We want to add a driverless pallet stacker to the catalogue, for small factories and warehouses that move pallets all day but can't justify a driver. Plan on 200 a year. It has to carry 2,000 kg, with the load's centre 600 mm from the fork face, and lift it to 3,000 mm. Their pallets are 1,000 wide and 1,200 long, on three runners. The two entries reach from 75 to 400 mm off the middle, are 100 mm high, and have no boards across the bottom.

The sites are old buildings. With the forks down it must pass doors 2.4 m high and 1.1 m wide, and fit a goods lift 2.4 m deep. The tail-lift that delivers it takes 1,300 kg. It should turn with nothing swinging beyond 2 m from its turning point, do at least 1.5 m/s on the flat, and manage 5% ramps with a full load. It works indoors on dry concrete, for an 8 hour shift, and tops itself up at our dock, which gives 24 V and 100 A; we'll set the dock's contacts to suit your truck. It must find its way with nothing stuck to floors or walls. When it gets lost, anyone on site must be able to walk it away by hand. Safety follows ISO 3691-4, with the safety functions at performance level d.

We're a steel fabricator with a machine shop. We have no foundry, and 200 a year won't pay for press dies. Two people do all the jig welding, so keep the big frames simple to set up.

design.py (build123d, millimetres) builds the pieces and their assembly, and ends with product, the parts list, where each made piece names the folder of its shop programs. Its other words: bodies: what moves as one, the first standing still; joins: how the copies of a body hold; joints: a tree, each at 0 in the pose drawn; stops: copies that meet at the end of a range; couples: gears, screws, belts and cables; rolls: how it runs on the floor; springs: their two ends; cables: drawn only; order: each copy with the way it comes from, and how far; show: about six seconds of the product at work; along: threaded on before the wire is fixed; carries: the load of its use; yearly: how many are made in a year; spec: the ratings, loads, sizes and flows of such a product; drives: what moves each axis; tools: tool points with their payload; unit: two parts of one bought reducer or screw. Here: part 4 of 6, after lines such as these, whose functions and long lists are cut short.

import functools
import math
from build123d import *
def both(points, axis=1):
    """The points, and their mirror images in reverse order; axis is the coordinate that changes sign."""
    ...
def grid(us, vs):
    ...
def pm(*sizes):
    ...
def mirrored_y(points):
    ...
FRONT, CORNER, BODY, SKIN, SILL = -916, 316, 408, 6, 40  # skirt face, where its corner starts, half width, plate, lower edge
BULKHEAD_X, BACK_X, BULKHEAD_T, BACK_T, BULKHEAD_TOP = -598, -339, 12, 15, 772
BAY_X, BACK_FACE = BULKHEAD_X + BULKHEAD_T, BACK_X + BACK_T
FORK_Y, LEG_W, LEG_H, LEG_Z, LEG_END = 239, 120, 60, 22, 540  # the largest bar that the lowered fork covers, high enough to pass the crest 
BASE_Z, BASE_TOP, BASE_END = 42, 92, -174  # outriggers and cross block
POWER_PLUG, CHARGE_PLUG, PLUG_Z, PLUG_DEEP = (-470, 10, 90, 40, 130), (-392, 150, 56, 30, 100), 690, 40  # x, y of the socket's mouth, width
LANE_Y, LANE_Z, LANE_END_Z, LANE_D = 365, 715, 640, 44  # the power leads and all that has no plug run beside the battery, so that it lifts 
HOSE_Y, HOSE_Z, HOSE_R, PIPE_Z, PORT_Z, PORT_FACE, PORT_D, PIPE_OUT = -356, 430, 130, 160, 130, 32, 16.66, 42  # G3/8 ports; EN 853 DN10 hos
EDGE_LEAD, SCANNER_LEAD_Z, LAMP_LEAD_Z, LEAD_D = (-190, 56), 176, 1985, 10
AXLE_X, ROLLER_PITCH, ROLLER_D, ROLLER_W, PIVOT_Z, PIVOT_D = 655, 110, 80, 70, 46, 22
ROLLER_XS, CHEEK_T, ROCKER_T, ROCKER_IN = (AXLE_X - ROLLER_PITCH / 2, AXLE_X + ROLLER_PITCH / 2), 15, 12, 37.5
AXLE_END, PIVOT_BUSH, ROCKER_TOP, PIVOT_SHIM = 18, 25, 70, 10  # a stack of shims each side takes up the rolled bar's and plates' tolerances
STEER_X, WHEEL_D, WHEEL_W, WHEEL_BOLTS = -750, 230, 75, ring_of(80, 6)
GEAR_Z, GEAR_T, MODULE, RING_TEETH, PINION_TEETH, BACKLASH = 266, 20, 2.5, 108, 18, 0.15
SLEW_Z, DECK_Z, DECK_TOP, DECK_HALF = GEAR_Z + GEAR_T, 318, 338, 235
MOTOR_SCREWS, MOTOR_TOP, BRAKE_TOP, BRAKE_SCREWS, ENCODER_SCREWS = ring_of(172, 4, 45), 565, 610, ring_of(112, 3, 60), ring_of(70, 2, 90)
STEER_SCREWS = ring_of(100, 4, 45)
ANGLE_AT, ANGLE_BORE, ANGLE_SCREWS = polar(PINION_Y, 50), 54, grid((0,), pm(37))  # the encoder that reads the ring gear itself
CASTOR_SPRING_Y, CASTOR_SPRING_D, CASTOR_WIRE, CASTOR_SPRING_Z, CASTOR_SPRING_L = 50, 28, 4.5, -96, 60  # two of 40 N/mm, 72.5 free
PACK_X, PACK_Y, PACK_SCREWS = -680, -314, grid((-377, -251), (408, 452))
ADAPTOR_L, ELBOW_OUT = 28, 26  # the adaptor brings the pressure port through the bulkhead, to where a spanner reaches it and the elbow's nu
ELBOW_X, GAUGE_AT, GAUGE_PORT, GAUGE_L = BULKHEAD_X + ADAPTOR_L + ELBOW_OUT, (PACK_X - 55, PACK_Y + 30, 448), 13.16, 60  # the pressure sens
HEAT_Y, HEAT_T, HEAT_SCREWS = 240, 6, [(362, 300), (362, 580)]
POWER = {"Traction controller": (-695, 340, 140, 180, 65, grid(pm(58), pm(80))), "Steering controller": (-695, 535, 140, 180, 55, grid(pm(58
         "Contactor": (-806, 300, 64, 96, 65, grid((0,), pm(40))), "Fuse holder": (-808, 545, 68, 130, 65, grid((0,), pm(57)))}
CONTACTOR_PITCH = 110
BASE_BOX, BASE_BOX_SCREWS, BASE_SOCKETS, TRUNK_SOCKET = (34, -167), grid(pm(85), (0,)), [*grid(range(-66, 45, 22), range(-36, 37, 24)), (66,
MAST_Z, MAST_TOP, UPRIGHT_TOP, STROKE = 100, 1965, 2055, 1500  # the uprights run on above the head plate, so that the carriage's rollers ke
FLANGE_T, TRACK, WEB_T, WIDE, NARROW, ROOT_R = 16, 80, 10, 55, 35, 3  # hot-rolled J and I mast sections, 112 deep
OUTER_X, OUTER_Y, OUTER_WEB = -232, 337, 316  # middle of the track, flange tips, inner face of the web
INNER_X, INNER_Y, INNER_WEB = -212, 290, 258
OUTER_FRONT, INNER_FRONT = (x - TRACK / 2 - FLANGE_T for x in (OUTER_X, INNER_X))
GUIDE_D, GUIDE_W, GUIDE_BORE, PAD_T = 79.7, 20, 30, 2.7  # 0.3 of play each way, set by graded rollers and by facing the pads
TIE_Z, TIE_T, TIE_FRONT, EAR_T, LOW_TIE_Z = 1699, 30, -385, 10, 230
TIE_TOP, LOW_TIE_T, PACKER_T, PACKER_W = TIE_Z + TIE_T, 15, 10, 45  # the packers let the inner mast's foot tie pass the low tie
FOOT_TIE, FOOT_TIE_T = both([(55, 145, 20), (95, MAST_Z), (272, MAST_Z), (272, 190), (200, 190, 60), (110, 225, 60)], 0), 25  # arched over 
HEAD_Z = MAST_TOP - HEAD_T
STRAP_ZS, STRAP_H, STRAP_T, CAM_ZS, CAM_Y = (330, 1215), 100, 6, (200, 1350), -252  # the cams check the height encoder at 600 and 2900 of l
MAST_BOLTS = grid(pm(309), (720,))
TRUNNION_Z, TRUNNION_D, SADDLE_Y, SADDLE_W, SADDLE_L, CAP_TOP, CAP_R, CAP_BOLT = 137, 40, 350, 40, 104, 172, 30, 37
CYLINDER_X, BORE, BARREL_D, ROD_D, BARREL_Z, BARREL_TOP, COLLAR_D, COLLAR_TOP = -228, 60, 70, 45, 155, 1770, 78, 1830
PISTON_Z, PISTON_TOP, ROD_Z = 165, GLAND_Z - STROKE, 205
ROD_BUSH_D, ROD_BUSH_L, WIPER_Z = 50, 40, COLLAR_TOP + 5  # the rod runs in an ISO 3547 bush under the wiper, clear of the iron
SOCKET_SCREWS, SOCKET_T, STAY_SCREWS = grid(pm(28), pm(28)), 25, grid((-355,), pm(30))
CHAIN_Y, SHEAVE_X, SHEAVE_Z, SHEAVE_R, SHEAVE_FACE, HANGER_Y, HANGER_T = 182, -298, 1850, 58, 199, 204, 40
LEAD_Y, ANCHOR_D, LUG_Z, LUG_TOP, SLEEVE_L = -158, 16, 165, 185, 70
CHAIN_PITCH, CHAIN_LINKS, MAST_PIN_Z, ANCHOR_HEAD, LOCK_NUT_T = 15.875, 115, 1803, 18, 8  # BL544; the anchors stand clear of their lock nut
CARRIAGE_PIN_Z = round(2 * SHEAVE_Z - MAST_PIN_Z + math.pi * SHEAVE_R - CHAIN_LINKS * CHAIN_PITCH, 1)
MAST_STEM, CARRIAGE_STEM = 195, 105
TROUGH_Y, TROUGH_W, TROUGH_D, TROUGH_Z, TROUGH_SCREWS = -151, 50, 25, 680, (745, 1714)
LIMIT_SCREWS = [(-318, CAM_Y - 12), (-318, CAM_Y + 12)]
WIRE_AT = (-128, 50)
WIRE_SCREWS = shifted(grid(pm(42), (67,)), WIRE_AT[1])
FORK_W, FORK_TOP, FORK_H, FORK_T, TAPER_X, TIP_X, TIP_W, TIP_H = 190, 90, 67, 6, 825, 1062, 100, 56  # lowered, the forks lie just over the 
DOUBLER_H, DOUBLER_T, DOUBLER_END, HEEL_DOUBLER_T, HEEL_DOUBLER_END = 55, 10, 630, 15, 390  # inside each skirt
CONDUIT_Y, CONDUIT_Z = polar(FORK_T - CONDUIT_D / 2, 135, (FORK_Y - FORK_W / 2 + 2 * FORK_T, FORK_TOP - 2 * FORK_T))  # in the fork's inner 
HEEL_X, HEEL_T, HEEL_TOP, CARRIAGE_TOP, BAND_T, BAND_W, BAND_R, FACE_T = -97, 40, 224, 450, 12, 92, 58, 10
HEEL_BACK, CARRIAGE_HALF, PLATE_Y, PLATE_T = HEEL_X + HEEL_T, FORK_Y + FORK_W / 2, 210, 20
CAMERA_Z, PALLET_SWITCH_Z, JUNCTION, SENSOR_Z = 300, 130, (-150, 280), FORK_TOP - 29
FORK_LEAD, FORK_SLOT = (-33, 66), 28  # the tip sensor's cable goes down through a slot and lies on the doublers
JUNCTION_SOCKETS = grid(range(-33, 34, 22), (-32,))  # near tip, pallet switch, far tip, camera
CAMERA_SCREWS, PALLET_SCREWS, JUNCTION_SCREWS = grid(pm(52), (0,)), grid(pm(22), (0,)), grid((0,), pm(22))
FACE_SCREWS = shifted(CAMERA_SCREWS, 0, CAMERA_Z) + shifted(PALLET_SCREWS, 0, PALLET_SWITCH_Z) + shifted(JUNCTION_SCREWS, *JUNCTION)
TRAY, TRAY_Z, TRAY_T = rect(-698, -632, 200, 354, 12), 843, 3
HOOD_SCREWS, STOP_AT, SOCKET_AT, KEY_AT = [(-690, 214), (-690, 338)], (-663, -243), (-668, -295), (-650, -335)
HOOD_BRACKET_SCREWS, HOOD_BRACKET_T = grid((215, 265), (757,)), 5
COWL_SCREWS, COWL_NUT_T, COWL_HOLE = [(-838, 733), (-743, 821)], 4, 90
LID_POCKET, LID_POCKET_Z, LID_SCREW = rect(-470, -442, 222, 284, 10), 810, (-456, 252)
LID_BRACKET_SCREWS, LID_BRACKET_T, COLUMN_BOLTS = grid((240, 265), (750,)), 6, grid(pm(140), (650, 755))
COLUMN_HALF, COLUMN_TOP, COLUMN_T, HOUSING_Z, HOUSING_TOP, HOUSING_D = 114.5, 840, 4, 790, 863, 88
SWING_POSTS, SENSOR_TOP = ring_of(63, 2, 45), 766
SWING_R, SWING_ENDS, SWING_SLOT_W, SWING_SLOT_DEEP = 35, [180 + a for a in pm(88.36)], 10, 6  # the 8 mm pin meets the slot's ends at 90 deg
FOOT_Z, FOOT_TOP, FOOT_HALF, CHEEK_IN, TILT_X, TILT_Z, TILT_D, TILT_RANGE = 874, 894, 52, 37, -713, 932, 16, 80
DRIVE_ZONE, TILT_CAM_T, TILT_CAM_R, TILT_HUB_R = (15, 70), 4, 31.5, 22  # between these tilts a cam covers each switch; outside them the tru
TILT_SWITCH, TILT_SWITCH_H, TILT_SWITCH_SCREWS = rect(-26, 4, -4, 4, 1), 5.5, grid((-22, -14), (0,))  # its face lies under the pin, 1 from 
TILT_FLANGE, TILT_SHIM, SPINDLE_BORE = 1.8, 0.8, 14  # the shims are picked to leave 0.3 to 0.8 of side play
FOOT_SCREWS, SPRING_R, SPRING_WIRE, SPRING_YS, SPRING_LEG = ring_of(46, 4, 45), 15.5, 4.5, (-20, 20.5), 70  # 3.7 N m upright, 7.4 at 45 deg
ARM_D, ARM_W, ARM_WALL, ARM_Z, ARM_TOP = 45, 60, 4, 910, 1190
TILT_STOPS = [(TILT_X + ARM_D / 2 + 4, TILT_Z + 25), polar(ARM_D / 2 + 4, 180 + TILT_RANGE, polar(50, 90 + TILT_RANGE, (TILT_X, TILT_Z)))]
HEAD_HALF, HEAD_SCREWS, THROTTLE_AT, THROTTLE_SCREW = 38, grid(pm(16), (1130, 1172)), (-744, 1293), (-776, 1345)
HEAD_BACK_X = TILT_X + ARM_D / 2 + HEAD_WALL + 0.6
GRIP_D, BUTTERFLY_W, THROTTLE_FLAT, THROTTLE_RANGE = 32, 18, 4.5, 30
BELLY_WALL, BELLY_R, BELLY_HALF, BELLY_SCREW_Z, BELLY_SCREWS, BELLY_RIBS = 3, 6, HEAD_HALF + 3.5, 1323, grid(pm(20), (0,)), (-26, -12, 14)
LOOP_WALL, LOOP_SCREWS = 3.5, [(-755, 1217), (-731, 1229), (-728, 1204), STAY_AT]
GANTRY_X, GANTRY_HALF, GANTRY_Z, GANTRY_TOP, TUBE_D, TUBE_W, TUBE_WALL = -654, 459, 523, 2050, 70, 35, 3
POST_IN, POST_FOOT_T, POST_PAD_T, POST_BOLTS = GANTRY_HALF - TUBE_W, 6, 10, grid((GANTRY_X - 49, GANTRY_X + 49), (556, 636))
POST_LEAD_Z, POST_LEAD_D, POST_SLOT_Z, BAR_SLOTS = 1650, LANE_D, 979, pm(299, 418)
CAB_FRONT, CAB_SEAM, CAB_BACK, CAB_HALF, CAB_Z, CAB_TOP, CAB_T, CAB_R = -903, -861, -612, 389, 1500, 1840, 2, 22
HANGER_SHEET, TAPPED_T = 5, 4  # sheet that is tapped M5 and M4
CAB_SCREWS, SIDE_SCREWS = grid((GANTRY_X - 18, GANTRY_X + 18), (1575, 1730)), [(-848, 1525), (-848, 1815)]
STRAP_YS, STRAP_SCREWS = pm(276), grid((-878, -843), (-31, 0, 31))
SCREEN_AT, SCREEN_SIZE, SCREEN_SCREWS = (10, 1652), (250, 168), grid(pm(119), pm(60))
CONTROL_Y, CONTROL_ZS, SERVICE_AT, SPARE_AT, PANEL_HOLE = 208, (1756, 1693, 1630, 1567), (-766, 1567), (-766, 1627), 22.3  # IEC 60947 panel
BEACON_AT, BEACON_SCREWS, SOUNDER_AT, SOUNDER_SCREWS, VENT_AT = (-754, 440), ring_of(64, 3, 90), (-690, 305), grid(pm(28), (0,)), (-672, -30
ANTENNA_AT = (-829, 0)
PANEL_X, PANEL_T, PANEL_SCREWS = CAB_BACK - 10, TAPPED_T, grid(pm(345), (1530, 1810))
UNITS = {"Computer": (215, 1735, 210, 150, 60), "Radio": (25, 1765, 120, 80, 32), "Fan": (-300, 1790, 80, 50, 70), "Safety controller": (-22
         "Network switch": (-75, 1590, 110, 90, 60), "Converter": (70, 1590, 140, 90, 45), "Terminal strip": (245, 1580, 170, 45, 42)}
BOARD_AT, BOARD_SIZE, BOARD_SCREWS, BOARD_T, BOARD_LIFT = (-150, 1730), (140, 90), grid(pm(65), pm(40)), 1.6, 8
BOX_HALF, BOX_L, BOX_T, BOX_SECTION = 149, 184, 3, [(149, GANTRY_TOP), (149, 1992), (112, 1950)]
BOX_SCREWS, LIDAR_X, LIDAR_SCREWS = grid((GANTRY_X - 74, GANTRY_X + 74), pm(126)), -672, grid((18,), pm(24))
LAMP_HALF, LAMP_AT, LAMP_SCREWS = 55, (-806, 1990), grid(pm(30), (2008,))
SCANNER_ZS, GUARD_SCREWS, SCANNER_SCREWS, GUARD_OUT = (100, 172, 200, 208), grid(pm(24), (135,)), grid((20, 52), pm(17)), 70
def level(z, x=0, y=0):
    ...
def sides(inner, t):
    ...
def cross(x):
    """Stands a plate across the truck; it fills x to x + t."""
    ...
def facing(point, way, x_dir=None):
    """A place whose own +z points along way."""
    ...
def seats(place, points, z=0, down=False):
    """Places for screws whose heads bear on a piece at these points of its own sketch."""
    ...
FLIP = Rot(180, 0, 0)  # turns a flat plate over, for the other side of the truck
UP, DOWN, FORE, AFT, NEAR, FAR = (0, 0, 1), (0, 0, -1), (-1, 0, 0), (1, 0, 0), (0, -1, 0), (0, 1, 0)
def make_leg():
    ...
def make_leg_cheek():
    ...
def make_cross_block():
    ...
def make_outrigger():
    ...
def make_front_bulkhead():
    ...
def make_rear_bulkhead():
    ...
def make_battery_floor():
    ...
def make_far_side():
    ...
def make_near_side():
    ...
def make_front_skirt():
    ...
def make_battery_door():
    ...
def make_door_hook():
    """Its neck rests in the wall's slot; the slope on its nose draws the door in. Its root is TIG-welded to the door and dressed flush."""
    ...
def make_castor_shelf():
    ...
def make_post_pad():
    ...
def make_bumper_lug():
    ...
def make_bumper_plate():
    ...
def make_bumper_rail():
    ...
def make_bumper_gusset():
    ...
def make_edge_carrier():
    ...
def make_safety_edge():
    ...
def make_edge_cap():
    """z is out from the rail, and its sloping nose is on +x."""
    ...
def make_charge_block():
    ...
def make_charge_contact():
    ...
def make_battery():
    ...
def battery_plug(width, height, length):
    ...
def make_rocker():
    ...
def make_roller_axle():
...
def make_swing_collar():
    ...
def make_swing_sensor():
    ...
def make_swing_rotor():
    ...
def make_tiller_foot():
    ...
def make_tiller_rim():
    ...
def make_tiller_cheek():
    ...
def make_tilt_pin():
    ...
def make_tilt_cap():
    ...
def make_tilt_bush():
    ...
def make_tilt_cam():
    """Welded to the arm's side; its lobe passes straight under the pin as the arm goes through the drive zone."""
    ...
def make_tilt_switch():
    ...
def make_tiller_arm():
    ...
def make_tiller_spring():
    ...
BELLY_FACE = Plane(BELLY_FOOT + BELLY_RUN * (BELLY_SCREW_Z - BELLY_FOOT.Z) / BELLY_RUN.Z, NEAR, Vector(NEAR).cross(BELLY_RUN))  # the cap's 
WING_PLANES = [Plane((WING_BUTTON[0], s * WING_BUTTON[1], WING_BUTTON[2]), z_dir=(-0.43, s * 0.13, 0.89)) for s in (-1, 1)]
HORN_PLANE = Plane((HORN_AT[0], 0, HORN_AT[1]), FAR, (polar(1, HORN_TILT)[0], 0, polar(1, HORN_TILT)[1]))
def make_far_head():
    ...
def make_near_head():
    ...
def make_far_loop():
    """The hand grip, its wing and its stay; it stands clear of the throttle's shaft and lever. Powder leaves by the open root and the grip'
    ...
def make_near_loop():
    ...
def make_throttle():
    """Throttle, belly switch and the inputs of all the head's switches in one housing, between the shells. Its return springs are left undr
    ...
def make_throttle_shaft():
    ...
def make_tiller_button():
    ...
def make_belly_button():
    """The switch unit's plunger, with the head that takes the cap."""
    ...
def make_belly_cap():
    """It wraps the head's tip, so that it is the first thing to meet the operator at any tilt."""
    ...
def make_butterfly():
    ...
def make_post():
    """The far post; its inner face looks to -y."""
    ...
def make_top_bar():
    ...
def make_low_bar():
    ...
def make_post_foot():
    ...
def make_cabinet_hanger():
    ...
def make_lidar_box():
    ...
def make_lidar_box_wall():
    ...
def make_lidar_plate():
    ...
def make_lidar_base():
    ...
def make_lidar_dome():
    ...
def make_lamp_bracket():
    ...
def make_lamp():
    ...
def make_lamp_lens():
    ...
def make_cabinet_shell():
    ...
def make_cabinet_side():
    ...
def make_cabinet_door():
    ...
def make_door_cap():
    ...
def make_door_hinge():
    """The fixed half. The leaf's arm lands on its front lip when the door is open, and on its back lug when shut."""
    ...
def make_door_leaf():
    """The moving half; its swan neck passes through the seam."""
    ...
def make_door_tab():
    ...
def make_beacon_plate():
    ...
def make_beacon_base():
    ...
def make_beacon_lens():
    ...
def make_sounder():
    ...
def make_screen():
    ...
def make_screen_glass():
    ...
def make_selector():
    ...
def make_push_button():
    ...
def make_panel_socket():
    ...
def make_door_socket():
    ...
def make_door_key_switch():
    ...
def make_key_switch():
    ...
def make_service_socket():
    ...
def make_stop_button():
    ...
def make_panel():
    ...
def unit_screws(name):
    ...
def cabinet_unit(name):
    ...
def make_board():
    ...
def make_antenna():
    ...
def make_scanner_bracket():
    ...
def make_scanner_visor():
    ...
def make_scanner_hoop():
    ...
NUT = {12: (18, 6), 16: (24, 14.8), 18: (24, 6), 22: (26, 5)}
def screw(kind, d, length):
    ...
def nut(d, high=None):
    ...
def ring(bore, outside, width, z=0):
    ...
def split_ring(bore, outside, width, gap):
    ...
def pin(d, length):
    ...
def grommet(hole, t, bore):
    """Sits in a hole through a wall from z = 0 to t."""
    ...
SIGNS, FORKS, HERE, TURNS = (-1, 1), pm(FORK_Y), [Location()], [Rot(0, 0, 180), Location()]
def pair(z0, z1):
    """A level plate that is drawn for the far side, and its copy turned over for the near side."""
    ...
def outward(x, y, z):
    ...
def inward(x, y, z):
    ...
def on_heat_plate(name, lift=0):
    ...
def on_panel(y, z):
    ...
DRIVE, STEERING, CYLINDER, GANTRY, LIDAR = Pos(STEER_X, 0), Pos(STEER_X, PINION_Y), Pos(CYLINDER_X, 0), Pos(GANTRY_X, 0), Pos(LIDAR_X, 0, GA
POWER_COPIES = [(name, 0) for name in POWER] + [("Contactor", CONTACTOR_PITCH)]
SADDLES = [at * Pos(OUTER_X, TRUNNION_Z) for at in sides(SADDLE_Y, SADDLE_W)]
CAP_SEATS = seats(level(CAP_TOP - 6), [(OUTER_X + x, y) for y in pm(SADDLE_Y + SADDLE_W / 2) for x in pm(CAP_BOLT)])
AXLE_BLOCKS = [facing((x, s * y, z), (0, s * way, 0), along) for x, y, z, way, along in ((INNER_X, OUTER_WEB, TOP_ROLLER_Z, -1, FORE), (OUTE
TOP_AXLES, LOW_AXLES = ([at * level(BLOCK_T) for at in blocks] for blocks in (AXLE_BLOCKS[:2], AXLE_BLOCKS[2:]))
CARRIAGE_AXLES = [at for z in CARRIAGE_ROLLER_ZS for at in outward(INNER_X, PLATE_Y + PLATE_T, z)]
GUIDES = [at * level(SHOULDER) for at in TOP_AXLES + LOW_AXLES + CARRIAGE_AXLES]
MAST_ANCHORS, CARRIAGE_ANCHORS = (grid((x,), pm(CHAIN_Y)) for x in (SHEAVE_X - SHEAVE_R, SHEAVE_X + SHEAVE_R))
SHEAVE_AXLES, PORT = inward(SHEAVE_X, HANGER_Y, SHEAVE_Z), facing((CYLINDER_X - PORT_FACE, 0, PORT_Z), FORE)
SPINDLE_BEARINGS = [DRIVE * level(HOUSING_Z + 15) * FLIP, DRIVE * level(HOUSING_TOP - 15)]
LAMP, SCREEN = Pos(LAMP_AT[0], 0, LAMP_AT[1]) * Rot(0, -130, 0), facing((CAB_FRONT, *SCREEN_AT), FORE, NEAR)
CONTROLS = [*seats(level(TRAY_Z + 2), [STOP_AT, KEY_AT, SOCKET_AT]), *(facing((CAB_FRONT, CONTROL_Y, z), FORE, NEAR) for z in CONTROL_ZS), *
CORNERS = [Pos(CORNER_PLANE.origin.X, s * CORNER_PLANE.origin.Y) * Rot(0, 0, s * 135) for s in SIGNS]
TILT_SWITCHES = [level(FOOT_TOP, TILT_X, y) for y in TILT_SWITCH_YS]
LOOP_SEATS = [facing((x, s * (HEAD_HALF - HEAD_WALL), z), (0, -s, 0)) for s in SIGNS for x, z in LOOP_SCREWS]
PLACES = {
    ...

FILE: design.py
    "Encoder screw": seats(DRIVE, ENCODER_SCREWS, BRAKE_TOP + 3),
    "Steering motor": [STEERING],
    "Steering shaft": [STEERING],
    "Pinion": [STEERING * level(GEAR_Z - 2)],
    "Pinion washer": [STEERING * level(GEAR_Z - 5)],
    "Pinion screw": seats(STEERING, [(0, 0)], GEAR_Z - 5, True),
    "Steering motor screw": seats(STEERING, STEER_SCREWS, DECK_TOP + 10),
    "Angle encoder": [DRIVE * Pos(*ANGLE_AT)],
    "Angle gear": [DRIVE * level(GEAR_Z + 4, *ANGLE_AT)],
    "Angle encoder screw": seats(DRIVE * Pos(*ANGLE_AT), ANGLE_SCREWS, DECK_TOP + 5),
    "Base box": [DRIVE * level(DECK_TOP, *BASE_BOX)],
    "Base box screw": seats(DRIVE * level(DECK_TOP, *BASE_BOX), BASE_BOX_SCREWS, 4),
    "Pump pack": HERE,
    "Pump pack screw": seats(cross(BULKHEAD_X - 8), PACK_SCREWS, 0, True),
    "Pressure sensor": [facing(GAUGE_AT, FORE)],
    "Port adaptor": [facing((BULKHEAD_X, HOSE_Y, HOSE_Z), AFT)],
    "Port elbow": [facing((BULKHEAD_X + ADAPTOR_L, HOSE_Y, HOSE_Z), AFT, FAR)],
    "Bulkhead elbow": [facing((BACK_FACE, HOSE_Y, PIPE_Z), AFT, UP)],
    "Bulkhead nut": [facing((BACK_X, HOSE_Y, PIPE_Z), FORE)],
    "Heat plate": HERE,
    "Heat plate screw": seats(cross(BULKHEAD_X - HEAT_T), HEAT_SCREWS, 0, True),
    "Traction controller": [on_heat_plate("Traction controller")],
    "Steering controller": [on_heat_plate("Steering controller")],
    "Contactor": [on_heat_plate("Contactor", z) for z in (0, CONTACTOR_PITCH)],
    "Fuse holder": [on_heat_plate("Fuse holder")],
    "Power screw": [s for name, z in POWER_COPIES for s in seats(on_heat_plate(name, z), POWER[name][5], 6)],
    # outer mast
    "Near upright": HERE,
    "Far upright": HERE,
    "Top tie": [level(TIE_Z)],
    "Tie packer": [Pos(OUTER_FRONT - PACKER_T, y, LOW_TIE_Z - 10) for y in pm(OUTER_Y - WIDE / 2)],
    "Low tie": [Pos(OUTER_FRONT - PACKER_T - LOW_TIE_T, 0, LOW_TIE_Z)],
    "Near ear": HERE,
    "Far ear": HERE,
    "Mast lug": [cross(BACK_FACE) * Pos(*p) for p in MAST_BOLTS],
    "Trunnion pad": [facing((OUTER_X, s * OUTER_Y, TRUNNION_Z), (0, s, 0), (-s, 0, 0)) for s in SIGNS],
    "Trunnion": outward(OUTER_X, OUTER_Y, TRUNNION_Z),
    "Saddle cap": SADDLES,
    "Cap washer": CAP_SEATS,
    "Cap bolt": [at * level(2.5) for at in CAP_SEATS],
    "Mast bolt": seats(cross(BACK_X), MAST_BOLTS, 0, True),
    "Axle block": AXLE_BLOCKS,
    "Top axle": TOP_AXLES,
    "Clamp washer": [*(at * Pos(0, 0, 37.2) for at in SHEAVE_AXLES), facing((CYLINDER_X, 0, BASE_Z), DOWN)],
    "Axle screw": [at * Pos(0, 0, 42.2) for at in SHEAVE_AXLES],
    "Guide roller inner": GUIDES,
    "Guide roller outer": GUIDES,
    "Thrust pad": [at * Pos(0, 0, GUIDE_W) for at in GUIDES],
    "Trough": [Pos(BACK_FACE, TROUGH_Y)],
    "Trough screw": seats(cross(BACK_FACE + 2), grid((TROUGH_Y + 13,), TROUGH_SCREWS)),
    "Limit switch": [level(TIE_TOP)],
    "Limit switch screw": seats(level(TIE_Z), LIMIT_SCREWS, 0, True),
    "Wire encoder": HERE,
    "Wire encoder screw": seats(cross(BASE_END + 6), WIRE_SCREWS),
    "Mast anchor": seats(level(MAST_PIN_Z - ANCHOR_HEAD), MAST_ANCHORS),
    "Anchor sleeve": seats(level(TIE_Z - SLEEVE_L), MAST_ANCHORS),
    "Anchor nut": [Pos(x, y, z - k * NUT[16][1]) for x, z in ((SHEAVE_X - SHEAVE_R, TIE_Z - SLEEVE_L), (SHEAVE_X + SHEAVE_R, LUG_Z)) for k in (1, 2) for y in pm(CHAIN_Y)],
    "Anchor lock nut": seats(level(TIE_TOP), MAST_ANCHORS) + seats(level(LUG_TOP), CARRIAGE_ANCHORS),
    # lift cylinder
    "Barrel": [CYLINDER * level(BARREL_Z)],
    "Cylinder foot": [CYLINDER],
    "Cylinder collar": [CYLINDER],
    "Gland": [CYLINDER],
    "Rod bush": [CYLINDER * level(WIPER_Z - ROD_BUSH_L)],
    "Wiper": [CYLINDER * level(WIPER_Z)],
    "Piston": [CYLINDER],
    "Piston seal": [CYLINDER * level(PISTON_Z + 8.5)],
    "Guide ring": [CYLINDER * level(PISTON_Z + 23.1)],
    "Piston rod": [CYLINDER * level(ROD_Z)],
    "Piston screw": [facing((CYLINDER_X + ROD_D / 2 + 6, 0, ROD_Z + 20), AFT)],
    "Rod socket": [CYLINDER * level(HEAD_Z - SOCKET_T)],
    "Rod screw": [facing((CYLINDER_X + ROD_D / 2 + 16, 0, HEAD_Z - SOCKET_T / 2), AFT)],
    "Socket screw": seats(CYLINDER, SOCKET_SCREWS, MAST_TOP - 9),
    "Foot screw": [facing((CYLINDER_X, 0, BASE_Z - 5), DOWN)],
    "Cylinder stay": [level(TIE_TOP)],
    "Stay screw": seats(level(TIE_TOP + 12), STAY_SCREWS),
    "Burst valve": [PORT],
    "Port seal": [PORT],
    # inner mast
    "Inner upright": [Pos(INNER_X, 0) * at * Pos(0, INNER_WEB + WEB_T / 2) for at in TURNS],
    "Head plate": [level(HEAD_Z)],
    "Mast strap": [level(z) for z in STRAP_ZS],
    "Foot tie": [cross(INNER_FRONT - FOOT_TIE_T)],
    "Switch cam": [Pos(INNER_FRONT - 18, CAM_Y, z) for z in CAM_ZS],
    "Low axle": LOW_AXLES,
    "Sheave hanger": sides(HANGER_Y, HANGER_T),
    "Sheave axle": SHEAVE_AXLES,
    "Sheave": inward(SHEAVE_X, SHEAVE_FACE, SHEAVE_Z),
    "Sheave bearing inner": SHEAVE_AXLES,
    "Sheave bearing outer": SHEAVE_AXLES,
    "Sheave circlip": [at * Pos(0, 0, 4.45) for at in SHEAVE_AXLES],
    # carriage
    "Heel beam": [cross(HEEL_X)],
    "Fork": [level(FORK_TOP, y=y) for y in FORKS],
    "Fork doubler": [level(FORK_TOP - FORK_H, y=y) * at for y in FORKS for at in sides(FORK_W / 2 - FORK_T - DOUBLER_T, DOUBLER_T)],
    "Heel doubler": [level(FORK_TOP - FORK_H, y=y) * at for y in FORKS for at in sides(FORK_W / 2 - FORK_T - DOUBLER_T - HEEL_DOUBLER_T, HEEL_DOUBLER_T)],
    "Fork conduit": [Pos(0, y, CONDUIT_Z) for y in pm(CONDUIT_Y)],
    "Fork grommet": seats(level(FORK_TOP - FORK_T), grid(FORK_LEAD[:1], pm(FORK_Y - FORK_LEAD[1]))),
    "Fork tip": [Pos(TAPER_X, y, FORK_TOP) for y in FORKS],
    "Fork nose": [cross(TIP_X - FORK_T - 2) * Pos(y, 0) for y in FORKS],
    "Tip sensor": [facing((TIP_X - FORK_T - 2, y, SENSOR_Z), FORE) for y in FORKS],
    "Face plate": [cross(-FACE_T)],
    "Carriage band": HERE,
    "Roller plate": sides(PLATE_Y, PLATE_T),
    "Carriage beam": [Pos(HEEL_X, 0, HEAD_Z - STROKE - 50)],
    "Carriage axle": CARRIAGE_AXLES,
    "Chain lug": pair(LUG_Z, LUG_TOP),
    "Wire tab": [level(HEEL_TOP - 6, y=WIRE_AT[1])],
    "Carriage anchor": seats(level(CARRIAGE_PIN_Z - ANCHOR_HEAD), CARRIAGE_ANCHORS),
    "Camera": [cross(-FACE_T) * Pos(0, CAMERA_Z)],
    "Pallet switch": [cross(-FACE_T) * Pos(0, PALLET_SWITCH_Z)],
    "Junction box": [cross(-FACE_T) * Pos(*JUNCTION)],
    "Face screw": seats(cross(0), FACE_SCREWS),
    # covers
    "Near hood bracket": HERE,
    "Far hood bracket": HERE,
    "Hood bracket screw": seats(cross(BULKHEAD_X - HOOD_BRACKET_T), both(HOOD_BRACKET_SCREWS, 0), 0, True),
    "Hood": HERE,
    "Vent tray": HERE,
    "Switch tray": HERE,
    "Inset": [INSET_PLANE.offset(0.1).location],
    "Switch plate": [level(TRAY_Z)],
    "Hood screw": seats(level(TRAY_Z + 2), mirrored_y(HOOD_SCREWS)) + seats(level(TRAY_Z), HOOD_SCREWS),
    "Stop button": [CONTROLS[0]],
    "Key switch": [CONTROLS[1]],
    "Panel socket": [CONTROLS[2]],
    "Selector": [CONTROLS[3]],
    "Push button": [CONTROLS[4]],
    "Door socket": [CONTROLS[5]],
    "Door key switch": [CONTROLS[6]],
    "Service socket": CONTROLS[7:],
    "Panel nut": [at * Pos(0, 0, -2) * FLIP for at in CONTROLS],
    "Cowl": HERE,
    "Cowl nut": [at for p in COWL_SCREWS for at in outward(p[0], COLUMN_HALF, p[1])],
    "Cowl screw": [at for p in COWL_SCREWS for at in outward(p[0], cowl_half(*p) + 0.1, p[1])],
    "Lid": HERE,
    "Near lid bracket": HERE,
    "Far lid bracket": HERE,
    "Lid bracket screw": seats(cross(BACK_X - LID_BRACKET_T), both(LID_BRACKET_SCREWS, 0), 0, True),
    "Lid washer": seats(level(LID_POCKET_Z), both([LID_SCREW])),
    "Lid screw": seats(level(LID_POCKET_Z + 1.6), both([LID_SCREW])),
    # tiller
    "Column": HERE,
    "Column web": [level(HOUSING_Z + 4)],
    "Column back": [cross(BULKHEAD_X - 10)],
    "Column bolt": seats(cross(BULKHEAD_X - 10), COLUMN_BOLTS, 0, True),
    "Spindle housing": [DRIVE],
    "Spindle bearing inner": SPINDLE_BEARINGS,
    "Spindle bearing outer": SPINDLE_BEARINGS,
    "Spindle": [DRIVE],
    "Swing collar": [DRIVE * level(HOUSING_Z - 16)],
    "Collar screw": [facing((STEER_X + 22.505, 0, HOUSING_Z - 8.5), AFT)],
    "Swing pin": [level(FOOT_Z - 16, STEER_X - SWING_R)],
    "Swing post": seats(DRIVE, SWING_POSTS, SENSOR_TOP),
    "Swing sensor": [DRIVE * level(SENSOR_TOP)],
    "Swing rotor": [DRIVE * level(SENSOR_TOP)],
    "Swing sensor screw": seats(DRIVE, SWING_POSTS, SENSOR_TOP - 16, True),
    "Tiller foot": [DRIVE * level(FOOT_Z)],
    "Tiller foot screw": seats(DRIVE, FOOT_SCREWS, FOOT_TOP),
    "Tiller cheek": sides(CHEEK_IN, FOOT_HALF - CHEEK_IN),
    "Tiller rim": [DRIVE * level(FOOT_TOP)],
    "Tilt switch": TILT_SWITCHES,
    "Tilt switch screw": [s for at in TILT_SWITCHES for s in seats(at, TILT_SWITCH_SCREWS, TILT_SWITCH_H)],
    "Tilt stop": [facing((x, -50, z), FAR) for x, z in TILT_STOPS],
    "Tilt pin": [facing((TILT_X, 0, TILT_Z), FAR)],
    "Tilt cap": outward(TILT_X, FOOT_HALF, TILT_Z),
    "Tiller spring": [Pos(TILT_X, 0, TILT_Z)],
    "Spring arbor": [facing((TILT_X, 0, TILT_Z), FAR)],
    "Tiller arm": [Pos(TILT_X, 0, 0)],
    "Tilt cam": [at * Pos(TILT_X, TILT_Z) for at in sides(ARM_W / 2, TILT_CAM_T)],
    "Tilt bush": outward(TILT_X, ARM_W / 2 + TILT_CAM_T, TILT_Z),
    "Tilt shim": outward(TILT_X, CHEEK_IN - TILT_SHIM - 0.1, TILT_Z),
    "Near head": HERE,
    "Far head": HERE,
    "Near loop": HERE,
    "Far loop": HERE,
    "Loop insert": [facing((x, s * HEAD_HALF, z), (0, s, 0)) for s in SIGNS for x, z in LOOP_SCREWS],
    "Loop washer": LOOP_SEATS,
    "Loop screw": [at * level(1.6) for at in LOOP_SEATS],
    "Head screw": seats(cross(HEAD_BACK_X - 0.2), HEAD_SCREWS),
    "Throttle": HERE,
    "Throttle shaft": [Pos(THROTTLE_AT[0], 0, THROTTLE_AT[1])],
    "Throttle screw": outward(THROTTLE_SCREW[0], HEAD_HALF, THROTTLE_SCREW[1]),
    "Belly button": HERE,
    "Belly cap": HERE,
    "Belly screw": seats(BELLY_FACE.location, BELLY_SCREWS),
    "Butterfly": [at * Pos(*THROTTLE_AT) for at in sides(HEAD_HALF + 1, BUTTERFLY_W)],
    "Butterfly screw": [facing((THROTTLE_AT[0] + THROTTLE_FLAT + 16, y, THROTTLE_AT[1]), AFT) for y in pm(HEAD_HALF + 1 + BUTTERFLY_W / 2)],
    "Tiller button": [plane.location for plane in (*WING_PLANES, HORN_PLANE)],
    # gantry
    "Post": [GANTRY * at * Pos(0, GANTRY_HALF - TUBE_W / 2) for at in TURNS],
    "Top bar": [GANTRY * level(GANTRY_TOP - TUBE_W / 2)],
    "Low bar": [GANTRY * level(CAB_Z - TUBE_W / 2)],
    "Post foot": sides(POST_IN - POST_FOOT_T, POST_FOOT_T),
    "Post washer": [at for p in POST_BOLTS for at in outward(p[0], POST_IN, p[1])],
    "Post bolt": [at for p in POST_BOLTS for at in outward(p[0], POST_IN + 2, p[1])],
    "Cabinet hanger": [GANTRY * at for at in TURNS],

    "Lidar box": [GANTRY],
    "Lidar box wall": [GANTRY * at * Pos(-BOX_L / 2, 0) for at in TURNS],
    "Lidar plate": [level(GANTRY_TOP)],
    "Lidar plate screw": seats(level(GANTRY_TOP + BOX_T), BOX_SCREWS),
    "Lidar base": [LIDAR],
    "Lidar dome": [LIDAR],
    "Lidar screw": seats(LIDAR, LIDAR_SCREWS, -TUBE_WALL, True),
    "Lamp bracket": HERE,
    "Lamp grommet": [cross(GANTRY_X - BOX_L / 2 - 3) * Pos(0, LAMP_LEAD_Z)],
    "Lamp bracket screw": seats(cross(GANTRY_X - BOX_L / 2 - 3), LAMP_SCREWS, 0, True),
    "Lamp": [LAMP],
    "Lamp lens": [LAMP],
    "Lamp screw": outward(LAMP_AT[0], LAMP_HALF, LAMP_AT[1]),
    # cabinet
    "Cabinet shell": HERE,
    "Cabinet side": sides(CAB_HALF - CAB_T, CAB_T),
    "Cabinet screw": [at for p in CAB_SCREWS for at in inward(p[0], CAB_HALF - CAB_T, p[1])],
    "Cabinet door": HERE,
    "Door cap": [level(CAB_Z), level(CAB_TOP - CAB_T)],
    "Door tab": [at * Pos(*p) for at in sides(CAB_HALF - CAB_T - TAPPED_T, TAPPED_T) for p in SIDE_SCREWS],
    "Door hinge": [level(0, y=y) for y in STRAP_YS],
    "Door leaf": [level(0, y=y) for y in STRAP_YS],
    "Strap screw": [s for half in (STRAP_SCREWS[:3], STRAP_SCREWS[3:]) for y in STRAP_YS for s in seats(level(CAB_TOP, y=y), half)],
    "Door screw": [at for p in SIDE_SCREWS for at in outward(p[0], CAB_HALF, p[1])],
    "Side grommet": [at * Pos(*SPARE_AT) for at in sides(CAB_HALF - CAB_T, CAB_T)],
    "Beacon plate": [level(CAB_TOP, *BEACON_AT)],
    "Beacon base": [level(CAB_TOP + TAPPED_T, *BEACON_AT)],
    "Beacon lens": [level(CAB_TOP + TAPPED_T, *BEACON_AT)],
    "Beacon screw": seats(level(CAB_TOP + TAPPED_T, *BEACON_AT), BEACON_SCREWS, 5),
    "Sounder": [level(CAB_TOP, *SOUNDER_AT)],
    "Sounder screw": seats(level(CAB_TOP - CAB_T, *SOUNDER_AT), SOUNDER_SCREWS, 0, True),
    "Post grommet": [at * Pos(GANTRY_X, POST_LEAD_Z) for at in sides(CAB_HALF - CAB_T, CAB_T + HANGER_SHEET)],
    "Antenna": [level(CAB_TOP, *ANTENNA_AT)],
    "Antenna nut": [level(CAB_TOP - CAB_T, *ANTENNA_AT) * FLIP],
    "Screen": [SCREEN],
    "Screen glass": [SCREEN],
    "Screen screw": seats(SCREEN, SCREEN_SCREWS, -CAB_T, True),
    "Panel standoff": seats(cross(CAB_BACK), PANEL_SCREWS, 0, True),
    "Panel": [cross(PANEL_X - PANEL_T)],
    "Panel screw": seats(cross(PANEL_X - PANEL_T), PANEL_SCREWS, 0, True),
    "Computer": [on_panel(*UNITS["Computer"][:2])],
    "Radio": [on_panel(*UNITS["Radio"][:2])],
    "Fan": [on_panel(*UNITS["Fan"][:2])],
    "Safety controller": [on_panel(*UNITS["Safety controller"][:2])],
    "Network switch": [on_panel(*UNITS["Network switch"][:2])],
    "Converter": [on_panel(*UNITS["Converter"][:2])],
    "Terminal strip": [on_panel(*UNITS["Terminal strip"][:2])],
    "Unit screw": [s for name in UNITS for s in seats(on_panel(*UNITS[name][:2]), unit_screws(name), 3)],
    "Board standoff": seats(on_panel(*BOARD_AT), BOARD_SCREWS, -PANEL_T),
    "Stop board": [on_panel(*BOARD_AT) * level(BOARD_LIFT)],
    "Board screw": seats(on_panel(*BOARD_AT), BOARD_SCREWS, BOARD_LIFT + BOARD_T),
    # corner scanners
    "Scanner grommet": [at * cross(-SKIN) * Pos(0, SCANNER_LEAD_Z) for at in CORNERS],
    "Scanner bracket": CORNERS,
    "Scanner visor": CORNERS,
    "Scanner hoop": CORNERS,
    "Guard screw": [s for at in CORNERS for s in seats(at * cross(3), GUARD_SCREWS)],
    "Scanner body": CORNERS,
    "Scanner window": CORNERS,
    "Scanner screw": [s for at in CORNERS for s in seats(at, SCANNER_SCREWS, SCANNER_ZS[2])],
}


def placed(name, piece):
    return [at * piece for at in PLACES[name]]


if __name__ == "__main__":
    assembly = Compound(children=[
        *placed("Leg", make_leg()),  # Leg
        *placed("Leg cheek", make_leg_cheek()),  # Leg cheek
        *placed("Cross block", make_cross_block()),  # Cross block
        *placed("Outrigger", make_outrigger()),  # Outrigger
        *placed("Front bulkhead", make_front_bulkhead()),  # Front bulkhead
        *placed("Rear bulkhead", make_rear_bulkhead()),  # Rear bulkhead
        *placed("Battery floor", make_battery_floor()),  # Battery floor
        *placed("Near side", make_near_side()),  # Near side
        *placed("Far side", make_far_side()),  # Far side
        *placed("Front skirt", make_front_skirt()),  # Front skirt
        *placed("Castor shelf", make_castor_shelf()),  # Castor shelf
        *placed("Post pad", make_post_pad()),  # Post pad
        *placed("Bumper lug", make_bumper_lug()),  # Bumper lug
        *placed("Saddle", make_saddle()),  # Saddle
        *placed("Lead grommet", grommet(60, BULKHEAD_T, 52)),  # Lead grommet
        *placed("Signal grommet", grommet(40, BULKHEAD_T, 33)),  # Signal grommet
        *placed("Trunk grommet", grommet(LANE_D, BULKHEAD_T, 38)),  # Trunk grommet
        *placed("Back grommet", grommet(LANE_D, BACK_T, 38)),  # Back grommet
        *placed("Small grommet", grommet(LEAD_D, SKIN, 7)),  # Small grommet
        *placed("Wall grommet", grommet(LANE_D, SKIN, 38)),  # Wall grommet
        *placed("Battery door", make_battery_door()),  # Battery door
        *placed("Door hook", make_door_hook()),  # Door hook
        *placed("Battery", make_battery()),  # Battery
        *placed("Battery screw", screw("ISO4762", 8, 16)),  # Battery screw
        *placed("Battery plug", battery_plug(*POWER_PLUG[2:])),  # Battery plug
        *placed("Charge plug", battery_plug(*CHARGE_PLUG[2:])),  # Charge plug
        *placed("Charge block", make_charge_block()),  # Charge block
        *placed("Plus contact", make_charge_contact()),  # Plus contact
        *placed("Minus contact", make_charge_contact()),  # Minus contact
        *placed("Charge block screw", screw("ISO4762", 5, 16)),  # Charge block screw
        *placed("Bumper plate", make_bumper_plate()),  # Bumper plate
        *placed("Bumper rail", make_bumper_rail()),  # Bumper rail
        *placed("Bumper gusset", make_bumper_gusset()),  # Bumper gusset
        *placed("Edge carrier", make_edge_carrier()),  # Edge carrier
        *placed("Carrier screw", screw("ISO7380", 4, 6)),  # Carrier screw
        *placed("Safety edge", make_safety_edge()),  # Safety edge
        *placed("Edge cap", make_edge_cap()),  # Edge cap
        *placed("Edge cap screw", screw("ISO4762", 4, 12)),  # Edge cap screw
        *placed("Bumper screw", screw("ISO7380", 6, 16)),  # Bumper screw
        *placed("Rocker", make_rocker()),  # Rocker
        *placed("Rocker bush", ring(PIVOT_D, PIVOT_BUSH + 0.04, ROCKER_T)),  # Rocker bush
        *placed("Rocker screw", screw("ISO4026", 6, 20)),  # Rocker screw
        *placed("Roller axle", make_roller_axle()),  # Roller axle
        *placed("Load roller", make_load_roller()),  # Load roller
        *placed("Roller bearing inner", ring(20, 28.6, 14)),  # Roller bearing inner
        *placed("Roller bearing outer", ring(29.2, 47, 14)),  # Roller bearing outer
        *placed("Roller shim", ring(20.1, 28, 2.4)),  # Roller shim
        *placed("Rocker pivot", make_rocker_pivot()),  # Rocker pivot
        *placed("Pivot shim", ring(PIVOT_D + 0.1, 32, PIVOT_SHIM)),  # Pivot shim
        *placed("Pivot circlip", split_ring(21, 30, 1.2, 3)),  # Pivot circlip
        *placed("Rocker stop", screw("ISO4026", 12, 35)),  # Rocker stop
        *placed("Castor top", make_castor_top()),  # Castor top
        *placed("Castor fork", make_castor_fork()),  # Castor fork
        *placed("Castor axle", make_castor_axle()),  # Castor axle
        *placed("Castor spring", ring(CASTOR_SPRING_D - 2 * CASTOR_WIRE, CASTOR_SPRING_D, CASTOR_SPRING_L)),  # Castor spring
        *placed("Castor wheel", make_castor_wheel()),  # Castor wheel
        *placed("Castor shim", make_castor_shim()),  # Castor shim
        *placed("Castor screw", screw("ISO4762", 10, 25)),  # Castor screw
        *placed("Drive deck", make_drive_deck()),  # Drive deck
        *placed("Drive back", make_drive_back()),  # Drive back
        *placed("Drive gusset", make_drive_gusset()),  # Drive gusset
        *placed("Drive bolt", screw("ISO4762", 12, 25)),  # Drive bolt
        *placed("Gearbox case", make_gearbox_case()),  # Gearbox case
        *placed("Gearbox input", make_gearbox_input()),  # Gearbox input
        *placed("Gearbox layshaft", make_gearbox_layshaft()),  # Gearbox layshaft
        *placed("Gearbox output", make_gearbox_output()),  # Gearbox output
        *placed("Drive wheel", make_drive_wheel()),  # Drive wheel
        *placed("Wheel bolt", screw("ISO4762", 10, 25)),  # Wheel bolt
        *placed("Ring gear", make_ring_gear()),  # Ring gear
        *placed("Steering lug", screw("ISO4762", 8, 16)),  # Steering lug
        *placed("Slewing inner", make_slewing_inner()),  # Slewing inner
        *placed("Slewing outer", make_slewing_outer()),  # Slewing outer
        *placed("Slewing inner screw", screw("ISO4762", 8, 55)),  # Slewing inner screw
        *placed("Slewing outer screw", screw("ISO4762", 8, 35)),  # Slewing outer screw
        *placed("Steering stop", pin(12.01, 50)),  # Steering stop
        *placed("Steering switch", barrel_sensor(12, 42, 22)),  # Steering switch
        *placed("Switch nut", nut(12)),  # Switch nut
        *placed("Motor stator", make_motor_stator()),  # Motor stator
        *placed("Motor rotor", make_motor_rotor()),  # Motor rotor
        *placed("Motor screw", screw("ISO4762", 8, 25)),  # Motor screw
        *placed("Brake body", make_brake_body()),  # Brake body
        *placed("Brake disc", make_brake_disc()),  # Brake disc
        *placed("Brake screw", screw("ISO4762", 6, 55)),  # Brake screw
        *placed("Encoder body", make_encoder_body()),  # Encoder body
        *placed("Encoder disc", make_encoder_disc()),  # Encoder disc
        *placed("Encoder screw", screw("ISO4762", 4, 12)),  # Encoder screw
        *placed("Steering motor", make_steering_motor()),  # Steering motor
        *placed("Steering shaft", make_steering_shaft()),  # Steering shaft
        *placed("Pinion", make_pinion()),  # Pinion
        *placed("Pinion washer", ring(6.6, 28, 3)),  # Pinion washer
        *placed("Pinion screw", screw("ISO4762", 6, 16)),  # Pinion screw
        *placed("Steering motor screw", screw("ISO4762", 8, 25)),  # Steering motor screw
        *placed("Angle encoder", make_angle_encoder()),  # Angle encoder
        *placed("Angle gear", make_angle_gear()),  # Angle gear
        *placed("Angle encoder screw", screw("ISO4762", 5, 16)),  # Angle encoder screw
        *placed("Base box", make_base_box()),  # Base box
        *placed("Base box screw", screw("ISO4762", 5, 16)),  # Base box screw
        *placed("Pump pack", make_pump_pack()),  # Pump pack
        *placed("Pump pack screw", screw("ISO4762", 8, 20)),  # Pump pack screw
        *placed("Pressure sensor", make_pressure_sensor()),  # Pressure sensor
        *placed("Port adaptor", make_port_adaptor()),  # Port adaptor
        *placed("Port elbow", elbow(PORT_D, 12, 8, ELBOW_OUT)),  # Port elbow
        *placed("Bulkhead elbow", elbow(18, BACK_T + 20, 6, CYLINDER_X - PORT_FACE - PIPE_OUT - BACK_FACE)),  # Bulkhead elbow
        *placed("Bulkhead nut", nut(18)),  # Bulkhead nut
        *placed("Heat plate", make_heat_plate()),  # Heat plate
        *placed("Heat plate screw", screw("ISO4762", 8, 16)),  # Heat plate screw
        *placed("Traction controller", power_unit("Traction controller")),  # Traction controller
        *placed("Steering controller", power_unit("Steering controller")),  # Steering controller
        *placed("Contactor", power_unit("Contactor")),  # Contactor
        *placed("Fuse holder", power_unit("Fuse holder")),  # Fuse holder
        *placed("Power screw", screw("ISO4762", 5, 12)),  # Power screw
        *placed("Near upright", make_near_upright()),  # Near upright
        *placed("Far upright", make_far_upright()),  # Far upright
        *placed("Top tie", make_top_tie()),  # Top tie
        *placed("Tie packer", make_tie_packer()),  # Tie packer
        *placed("Low tie", make_low_tie()),  # Low tie
        *placed("Near ear", make_near_ear()),  # Near ear
        *placed("Far ear", make_far_ear()),  # Far ear
        *placed("Mast lug", make_mast_lug()),  # Mast lug
        *placed("Trunnion pad", make_trunnion_pad()),  # Trunnion pad
        *placed("Trunnion", make_trunnion()),  # Trunnion
        *placed("Saddle cap", make_saddle_cap()),  # Saddle cap
        *placed("Cap washer", ring(13, 24, 2.5)),  # Cap washer
        *placed("Cap bolt", screw("ISO4762", 12, 50)),  # Cap bolt
        *placed("Mast bolt", screw("ISO4762", 16, 45)),  # Mast bolt
        *placed("Axle block", make_axle_block()),  # Axle block
        *placed("Top axle", make_top_axle()),  # Top axle
        *placed("Clamp washer", make_clamp_washer()),  # Clamp washer
        *placed("Axle screw", screw("ISO4762", 12, 25)),  # Axle screw
        *placed("Guide roller inner", ring(GUIDE_BORE, 44, GUIDE_W)),  # Guide roller inner
        *placed("Guide roller outer", make_guide_roller()),  # Guide roller outer
        *placed("Thrust pad", make_thrust_pad()),  # Thrust pad
        *placed("Trough", make_trough()),  # Trough
        *placed("Trough screw", screw("ISO7380", 5, 12)),  # Trough screw
        *placed("Limit switch", make_limit_switch()),  # Limit switch
        *placed("Limit switch screw", screw("ISO4762", 5, 40)),  # Limit switch screw
        *placed("Wire encoder", make_wire_encoder()),  # Wire encoder
        *placed("Wire encoder screw", screw("ISO4762", 6, 20)),  # Wire encoder screw
        *placed("Mast anchor", chain_anchor(MAST_STEM)),  # Mast anchor
        *placed("Anchor sleeve", make_anchor_sleeve()),  # Anchor sleeve
        *placed("Anchor nut", nut(16)),  # Anchor nut
        *placed("Anchor lock nut", nut(16, LOCK_NUT_T)),  # Anchor lock nut
        *placed("Barrel", make_barrel()),  # Barrel
        *placed("Cylinder foot", make_cylinder_foot()),  # Cylinder foot
        *placed("Cylinder collar", make_cylinder_collar()),  # Cylinder collar
        *placed("Gland", make_gland()),  # Gland
        *placed("Rod bush", ring(ROD_D + 0.08, ROD_BUSH_D + 0.04, ROD_BUSH_L)),  # Rod bush
        *placed("Wiper", ring(ROD_D - 1, 53, 7)),  # Wiper
        *placed("Piston", make_piston()),  # Piston
        *placed("Piston seal", ring(49.4, BORE + 0.8, 8)),  # Piston seal
        *placed("Guide ring", split_ring(57, BORE - 0.04, 11.8, 2)),  # Guide ring
        *placed("Piston rod", make_piston_rod()),  # Piston rod
        *placed("Piston screw", screw("ISO4026", 8, 6)),  # Piston screw
        *placed("Rod socket", make_rod_socket()),  # Rod socket
        *placed("Rod screw", screw("ISO4026", 8, 16)),  # Rod screw
        *placed("Socket screw", screw("ISO4762", 8, 50)),  # Socket screw
        *placed("Foot screw", screw("ISO4762", 12, 60)),  # Foot screw
        *placed("Cylinder stay", make_cylinder_stay()),  # Cylinder stay
        *placed("Stay screw", screw("ISO4762", 10, 30)),  # Stay screw
        *placed("Burst valve", make_burst_valve()),  # Burst valve
        *placed("Port seal", ring(17.3, 23.8, 2)),  # Port seal
        *placed("Inner upright", make_inner_upright()),  # Inner upright
        *placed("Head plate", make_head_plate()),  # Head plate
        *placed("Mast strap", make_mast_strap()),  # Mast strap
        *placed("Foot tie", make_foot_tie()),  # Foot tie
        *placed("Switch cam", make_switch_cam()),  # Switch cam
        *placed("Low axle", make_low_axle()),  # Low axle
        *placed("Sheave hanger", make_sheave_hanger()),  # Sheave hanger
        *placed("Sheave axle", make_sheave_axle()),  # Sheave axle
        *placed("Sheave", make_sheave()),  # Sheave
        *placed("Sheave bearing inner", ring(30, 46, 30.2, 7)),  # Sheave bearing inner
        *placed("Sheave bearing outer", ring(46.1, 72, 30.2, 7)),  # Sheave bearing outer
        *placed("Sheave circlip", split_ring(65, 75, 2.5, 10)),  # Sheave circlip
        *placed("Heel beam", make_heel_beam()),  # Heel beam
        *placed("Fork", make_fork()),  # Fork
        *placed("Fork doubler", make_fork_doubler()),  # Fork doubler
        *placed("Heel doubler", make_heel_doubler()),  # Heel doubler
        *placed("Fork conduit", make_fork_conduit()),  # Fork conduit
        *placed("Fork grommet", make_fork_grommet()),  # Fork grommet
        *placed("Fork tip", make_fork_tip()),  # Fork tip
        *placed("Fork nose", make_fork_nose()),  # Fork nose
        *placed("Tip sensor", barrel_sensor(18, 7, 52)),  # Tip sensor
        *placed("Face plate", make_face_plate()),  # Face plate
        *placed("Carriage band", make_carriage_band()),  # Carriage band
        *placed("Roller plate", make_roller_plate()),  # Roller plate
        *placed("Carriage beam", make_carriage_beam()),  # Carriage beam
        *placed("Carriage axle", make_carriage_axle()),  # Carriage axle
        *placed("Chain lug", make_chain_lug()),  # Chain lug
        *placed("Wire tab", make_wire_tab()),  # Wire tab
        *placed("Carriage anchor", chain_anchor(CARRIAGE_STEM)),  # Carriage anchor
        *placed("Camera", face_unit(124, 30, 30, CAMERA_SCREWS)),  # Camera
        *placed("Pallet switch", face_unit(58, 30, 24, PALLET_SCREWS)),  # Pallet switch
        *placed("Junction box", face_unit(100, 64, 30, JUNCTION_SCREWS, JUNCTION_SOCKETS)),  # Junction box
        *placed("Face screw", screw("ISO10642", 4, 16)),  # Face screw
        *placed("Near hood bracket", make_near_hood_bracket()),  # Near hood bracket
        *placed("Far hood bracket", make_far_hood_bracket()),  # Far hood bracket
        *placed("Hood bracket screw", screw("ISO4762", 6, 16)),  # Hood bracket screw
        *placed("Hood", make_hood()),  # Hood
        *placed("Vent tray", make_vent_tray()),  # Vent tray
        *placed("Switch tray", make_switch_tray()),  # Switch tray
        *placed("Inset", make_inset()),  # Inset
        *placed("Switch plate", make_switch_plate()),  # Switch plate
        *placed("Hood screw", screw("ISO7380", 5, 10)),  # Hood screw
        *placed("Stop button", make_stop_button()),  # Stop button
        *placed("Key switch", make_key_switch()),  # Key switch
        *placed("Panel socket", make_panel_socket()),  # Panel socket
        *placed("Selector", make_selector()),  # Selector
        *placed("Push button", make_push_button()),  # Push button
        *placed("Door socket", make_door_socket()),  # Door socket
        *placed("Door key switch", make_door_key_switch()),  # Door key switch
        *placed("Service socket", make_service_socket()),  # Service socket
        *placed("Panel nut", nut(22)),  # Panel nut
        *placed("Cowl", make_cowl()),  # Cowl
        *placed("Cowl nut", make_cowl_nut()),  # Cowl nut
        *placed("Cowl screw", screw("ISO7380", 5, 12)),  # Cowl screw
        *placed("Lid", make_lid()),  # Lid
        *placed("Near lid bracket", make_near_lid_bracket()),  # Near lid bracket
        *placed("Far lid bracket", make_far_lid_bracket()),  # Far lid bracket
        *placed("Lid bracket screw", screw("ISO4762", 6, 16)),  # Lid bracket screw
        *placed("Lid washer", ring(6.4, 18, 1.6)),  # Lid washer
        *placed("Lid screw", screw("DIN653", 6, 12)),  # Lid screw
        *placed("Column", make_column()),  # Column
        *placed("Column web", make_column_web()),  # Column web
        *placed("Column back", make_column_back()),  # Column back
        *placed("Column bolt", screw("ISO4762", 10, 20)),  # Column bolt
        *placed("Spindle housing", make_spindle_housing()),  # Spindle housing
        *placed("Spindle bearing inner", ring(25, 33.6, 15)),  # Spindle bearing inner
        *placed("Spindle bearing outer", ring(34.2, 52, 15)),  # Spindle bearing outer
        *placed("Spindle", make_spindle()),  # Spindle
        *placed("Swing collar", make_swing_collar()),  # Swing collar
        *placed("Collar screw", screw("ISO4026", 6, 10)),  # Collar screw
        *placed("Swing pin", pin(8.01, 16)),  # Swing pin
        *placed("Swing post", ring(4.3, 8, HOUSING_Z - SENSOR_TOP)),  # Swing post
        *placed("Swing sensor", make_swing_sensor()),  # Swing sensor
        *placed("Swing rotor", make_swing_rotor()),  # Swing rotor
        *placed("Swing sensor screw", screw("ISO4762", 4, 50)),  # Swing sensor screw
        *placed("Tiller foot", make_tiller_foot()),  # Tiller foot
        *placed("Tiller foot screw", screw("ISO7380", 6, 30)),  # Tiller foot screw
        *placed("Tiller cheek", make_tiller_cheek()),  # Tiller cheek
        *placed("Tiller rim", make_tiller_rim()),  # Tiller rim
        *placed("Tilt switch", make_tilt_switch()),  # Tilt switch
        *placed("Tilt switch screw", screw("ISO7380", 3, 10)),  # Tilt switch screw
        *placed("Tilt stop", pin(8.01, 100)),  # Tilt stop
        *placed("Tilt pin", make_tilt_pin()),  # Tilt pin
        *placed("Tilt cap", make_tilt_cap()),  # Tilt cap
        *placed("Tiller spring", make_tiller_spring()),  # Tiller spring
        *placed("Spring arbor", ring(TILT_D + 0.1, 24, 49, -24.5)),  # Spring arbor
        *placed("Tiller arm", make_tiller_arm()),  # Tiller arm
        *placed("Tilt cam", make_tilt_cam()),  # Tilt cam
        *placed("Tilt bush", make_tilt_bush()),  # Tilt bush
        *placed("Tilt shim", ring(TILT_D + 0.1, 22, TILT_SHIM)),  # Tilt shim
        *placed("Near head", make_near_head()),  # Near head
        *placed("Far head", make_far_head()),  # Far head
        *placed("Near loop", make_near_loop()),  # Near loop
        *placed("Far loop", make_far_loop()),  # Far loop
        *placed("Loop insert", ring(6, 8, 12.7)),  # Loop insert
        *placed("Loop washer", ring(6.4, 18, 1.6)),  # Loop washer
        *placed("Loop screw", screw("ISO7380", 6, 16)),  # Loop screw
        *placed("Head screw", screw("ISO7380", 4, 8)),  # Head screw
        *placed("Throttle", make_throttle()),  # Throttle
        *placed("Throttle shaft", make_throttle_shaft()),  # Throttle shaft
        *placed("Throttle screw", screw("ISO7380", 4, 16)),  # Throttle screw
        *placed("Belly button", make_belly_button()),  # Belly button
        *placed("Belly cap", make_belly_cap()),  # Belly cap
        *placed("Belly screw", screw("ISO7380", 4, 12)),  # Belly screw
        *placed("Butterfly", make_butterfly()),  # Butterfly
        *placed("Butterfly screw", screw("ISO4026", 4, 16)),  # Butterfly screw
        *placed("Tiller button", make_tiller_button()),  # Tiller button
        *placed("Post", make_post()),  # Post
        *placed("Top bar", make_top_bar()),  # Top bar
        *placed("Low bar", make_low_bar()),  # Low bar
        *placed("Post foot", make_post_foot()),  # Post foot
        *placed("Post washer", ring(10.5, 20, 2)),  # Post washer
        *placed("Post bolt", screw("ISO7380", 10, 20)),  # Post bolt
        *placed("Cabinet hanger", make_cabinet_hanger()),  # Cabinet hanger
        *placed("Lidar box", make_lidar_box()),  # Lidar box
        *placed("Lidar box wall", make_lidar_box_wall()),  # Lidar box wall
        *placed("Lidar plate", make_lidar_plate()),  # Lidar plate
        *placed("Lidar plate screw", screw("ISO7380", 4, 8)),  # Lidar plate screw
        *placed("Lidar base", make_lidar_base()),  # Lidar base
        *placed("Lidar dome", make_lidar_dome()),  # Lidar dome
        *placed("Lidar screw", screw("ISO4762", 3, 8)),  # Lidar screw
        *placed("Lamp bracket", make_lamp_bracket()),  # Lamp bracket
        *placed("Lamp grommet", grommet(LEAD_D, TAPPED_T + 3, 7)),  # Lamp grommet
        *placed("Lamp bracket screw", screw("ISO7380", 4, 8)),  # Lamp bracket screw
        *placed("Lamp", make_lamp()),  # Lamp
        *placed("Lamp lens", make_lamp_lens()),  # Lamp lens
        *placed("Lamp screw", screw("ISO7380", 6, 12)),  # Lamp screw
        *placed("Cabinet shell", make_cabinet_shell()),  # Cabinet shell
        *placed("Cabinet side", make_cabinet_side()),  # Cabinet side
        *placed("Cabinet screw", screw("ISO7380", 5, 8)),  # Cabinet screw
        *placed("Cabinet door", make_cabinet_door()),  # Cabinet door
        *placed("Door cap", make_door_cap()),  # Door cap
        *placed("Door tab", make_door_tab()),  # Door tab
        *placed("Door hinge", make_door_hinge()),  # Door hinge
        *placed("Door leaf", make_door_leaf()),  # Door leaf
        *placed("Strap screw", screw("ISO7380", 4, 6)),  # Strap screw
        *placed("Door screw", screw("ISO7380", 4, 6)),  # Door screw
        *placed("Side grommet", grommet(PANEL_HOLE, CAB_T, 6)),  # Side grommet
        *placed("Beacon plate", make_beacon_plate()),  # Beacon plate
        *placed("Beacon base", make_beacon_base()),  # Beacon base
        *placed("Beacon lens", make_beacon_lens()),  # Beacon lens
        *placed("Beacon screw", screw("ISO7380", 4, 10)),  # Beacon screw
        *placed("Sounder", make_sounder()),  # Sounder
        *placed("Sounder screw", screw("ISO4762", 4, 10)),  # Sounder screw
        *placed("Post grommet", grommet(POST_LEAD_D, CAB_T + HANGER_SHEET, 38)),  # Post grommet
        *placed("Antenna", make_antenna()),  # Antenna
        *placed("Antenna nut", nut(12)),  # Antenna nut
        *placed("Screen", make_screen()),  # Screen
        *placed("Screen glass", make_screen_glass()),  # Screen glass
        *placed("Screen screw", screw("ISO4762", 4, 6)),  # Screen screw
        *placed("Panel standoff", ring(5, 7.1, 10)),  # Panel standoff
        *placed("Panel", make_panel()),  # Panel
        *placed("Panel screw", screw("ISO4762", 5, 10)),  # Panel screw
        *placed("Computer", cabinet_unit("Computer")),  # Computer
        *placed("Radio", cabinet_unit("Radio")),  # Radio
        *placed("Fan", cabinet_unit("Fan")),  # Fan
        *placed("Safety controller", cabinet_unit("Safety controller")),  # Safety controller
        *placed("Network switch", cabinet_unit("Network switch")),  # Network switch
        *placed("Converter", cabinet_unit("Converter")),  # Converter
        *placed("Terminal strip", cabinet_unit("Terminal strip")),  # Terminal strip
        *placed("Unit screw", screw("ISO4762", 4, 8)),  # Unit screw
        *placed("Board standoff", ring(3, 4.2, BOARD_LIFT + PANEL_T)),  # Board standoff
        *placed("Stop board", make_board()),  # Stop board
        *placed("Board screw", screw("ISO4762", 3, 8)),  # Board screw
        *placed("Scanner grommet", grommet(14, SKIN, 9)),  # Scanner grommet
        *placed("Scanner bracket", make_scanner_bracket()),  # Scanner bracket
        *placed("Scanner visor", make_scanner_visor()),  # Scanner visor
        *placed("Scanner hoop", make_scanner_hoop()),  # Scanner hoop
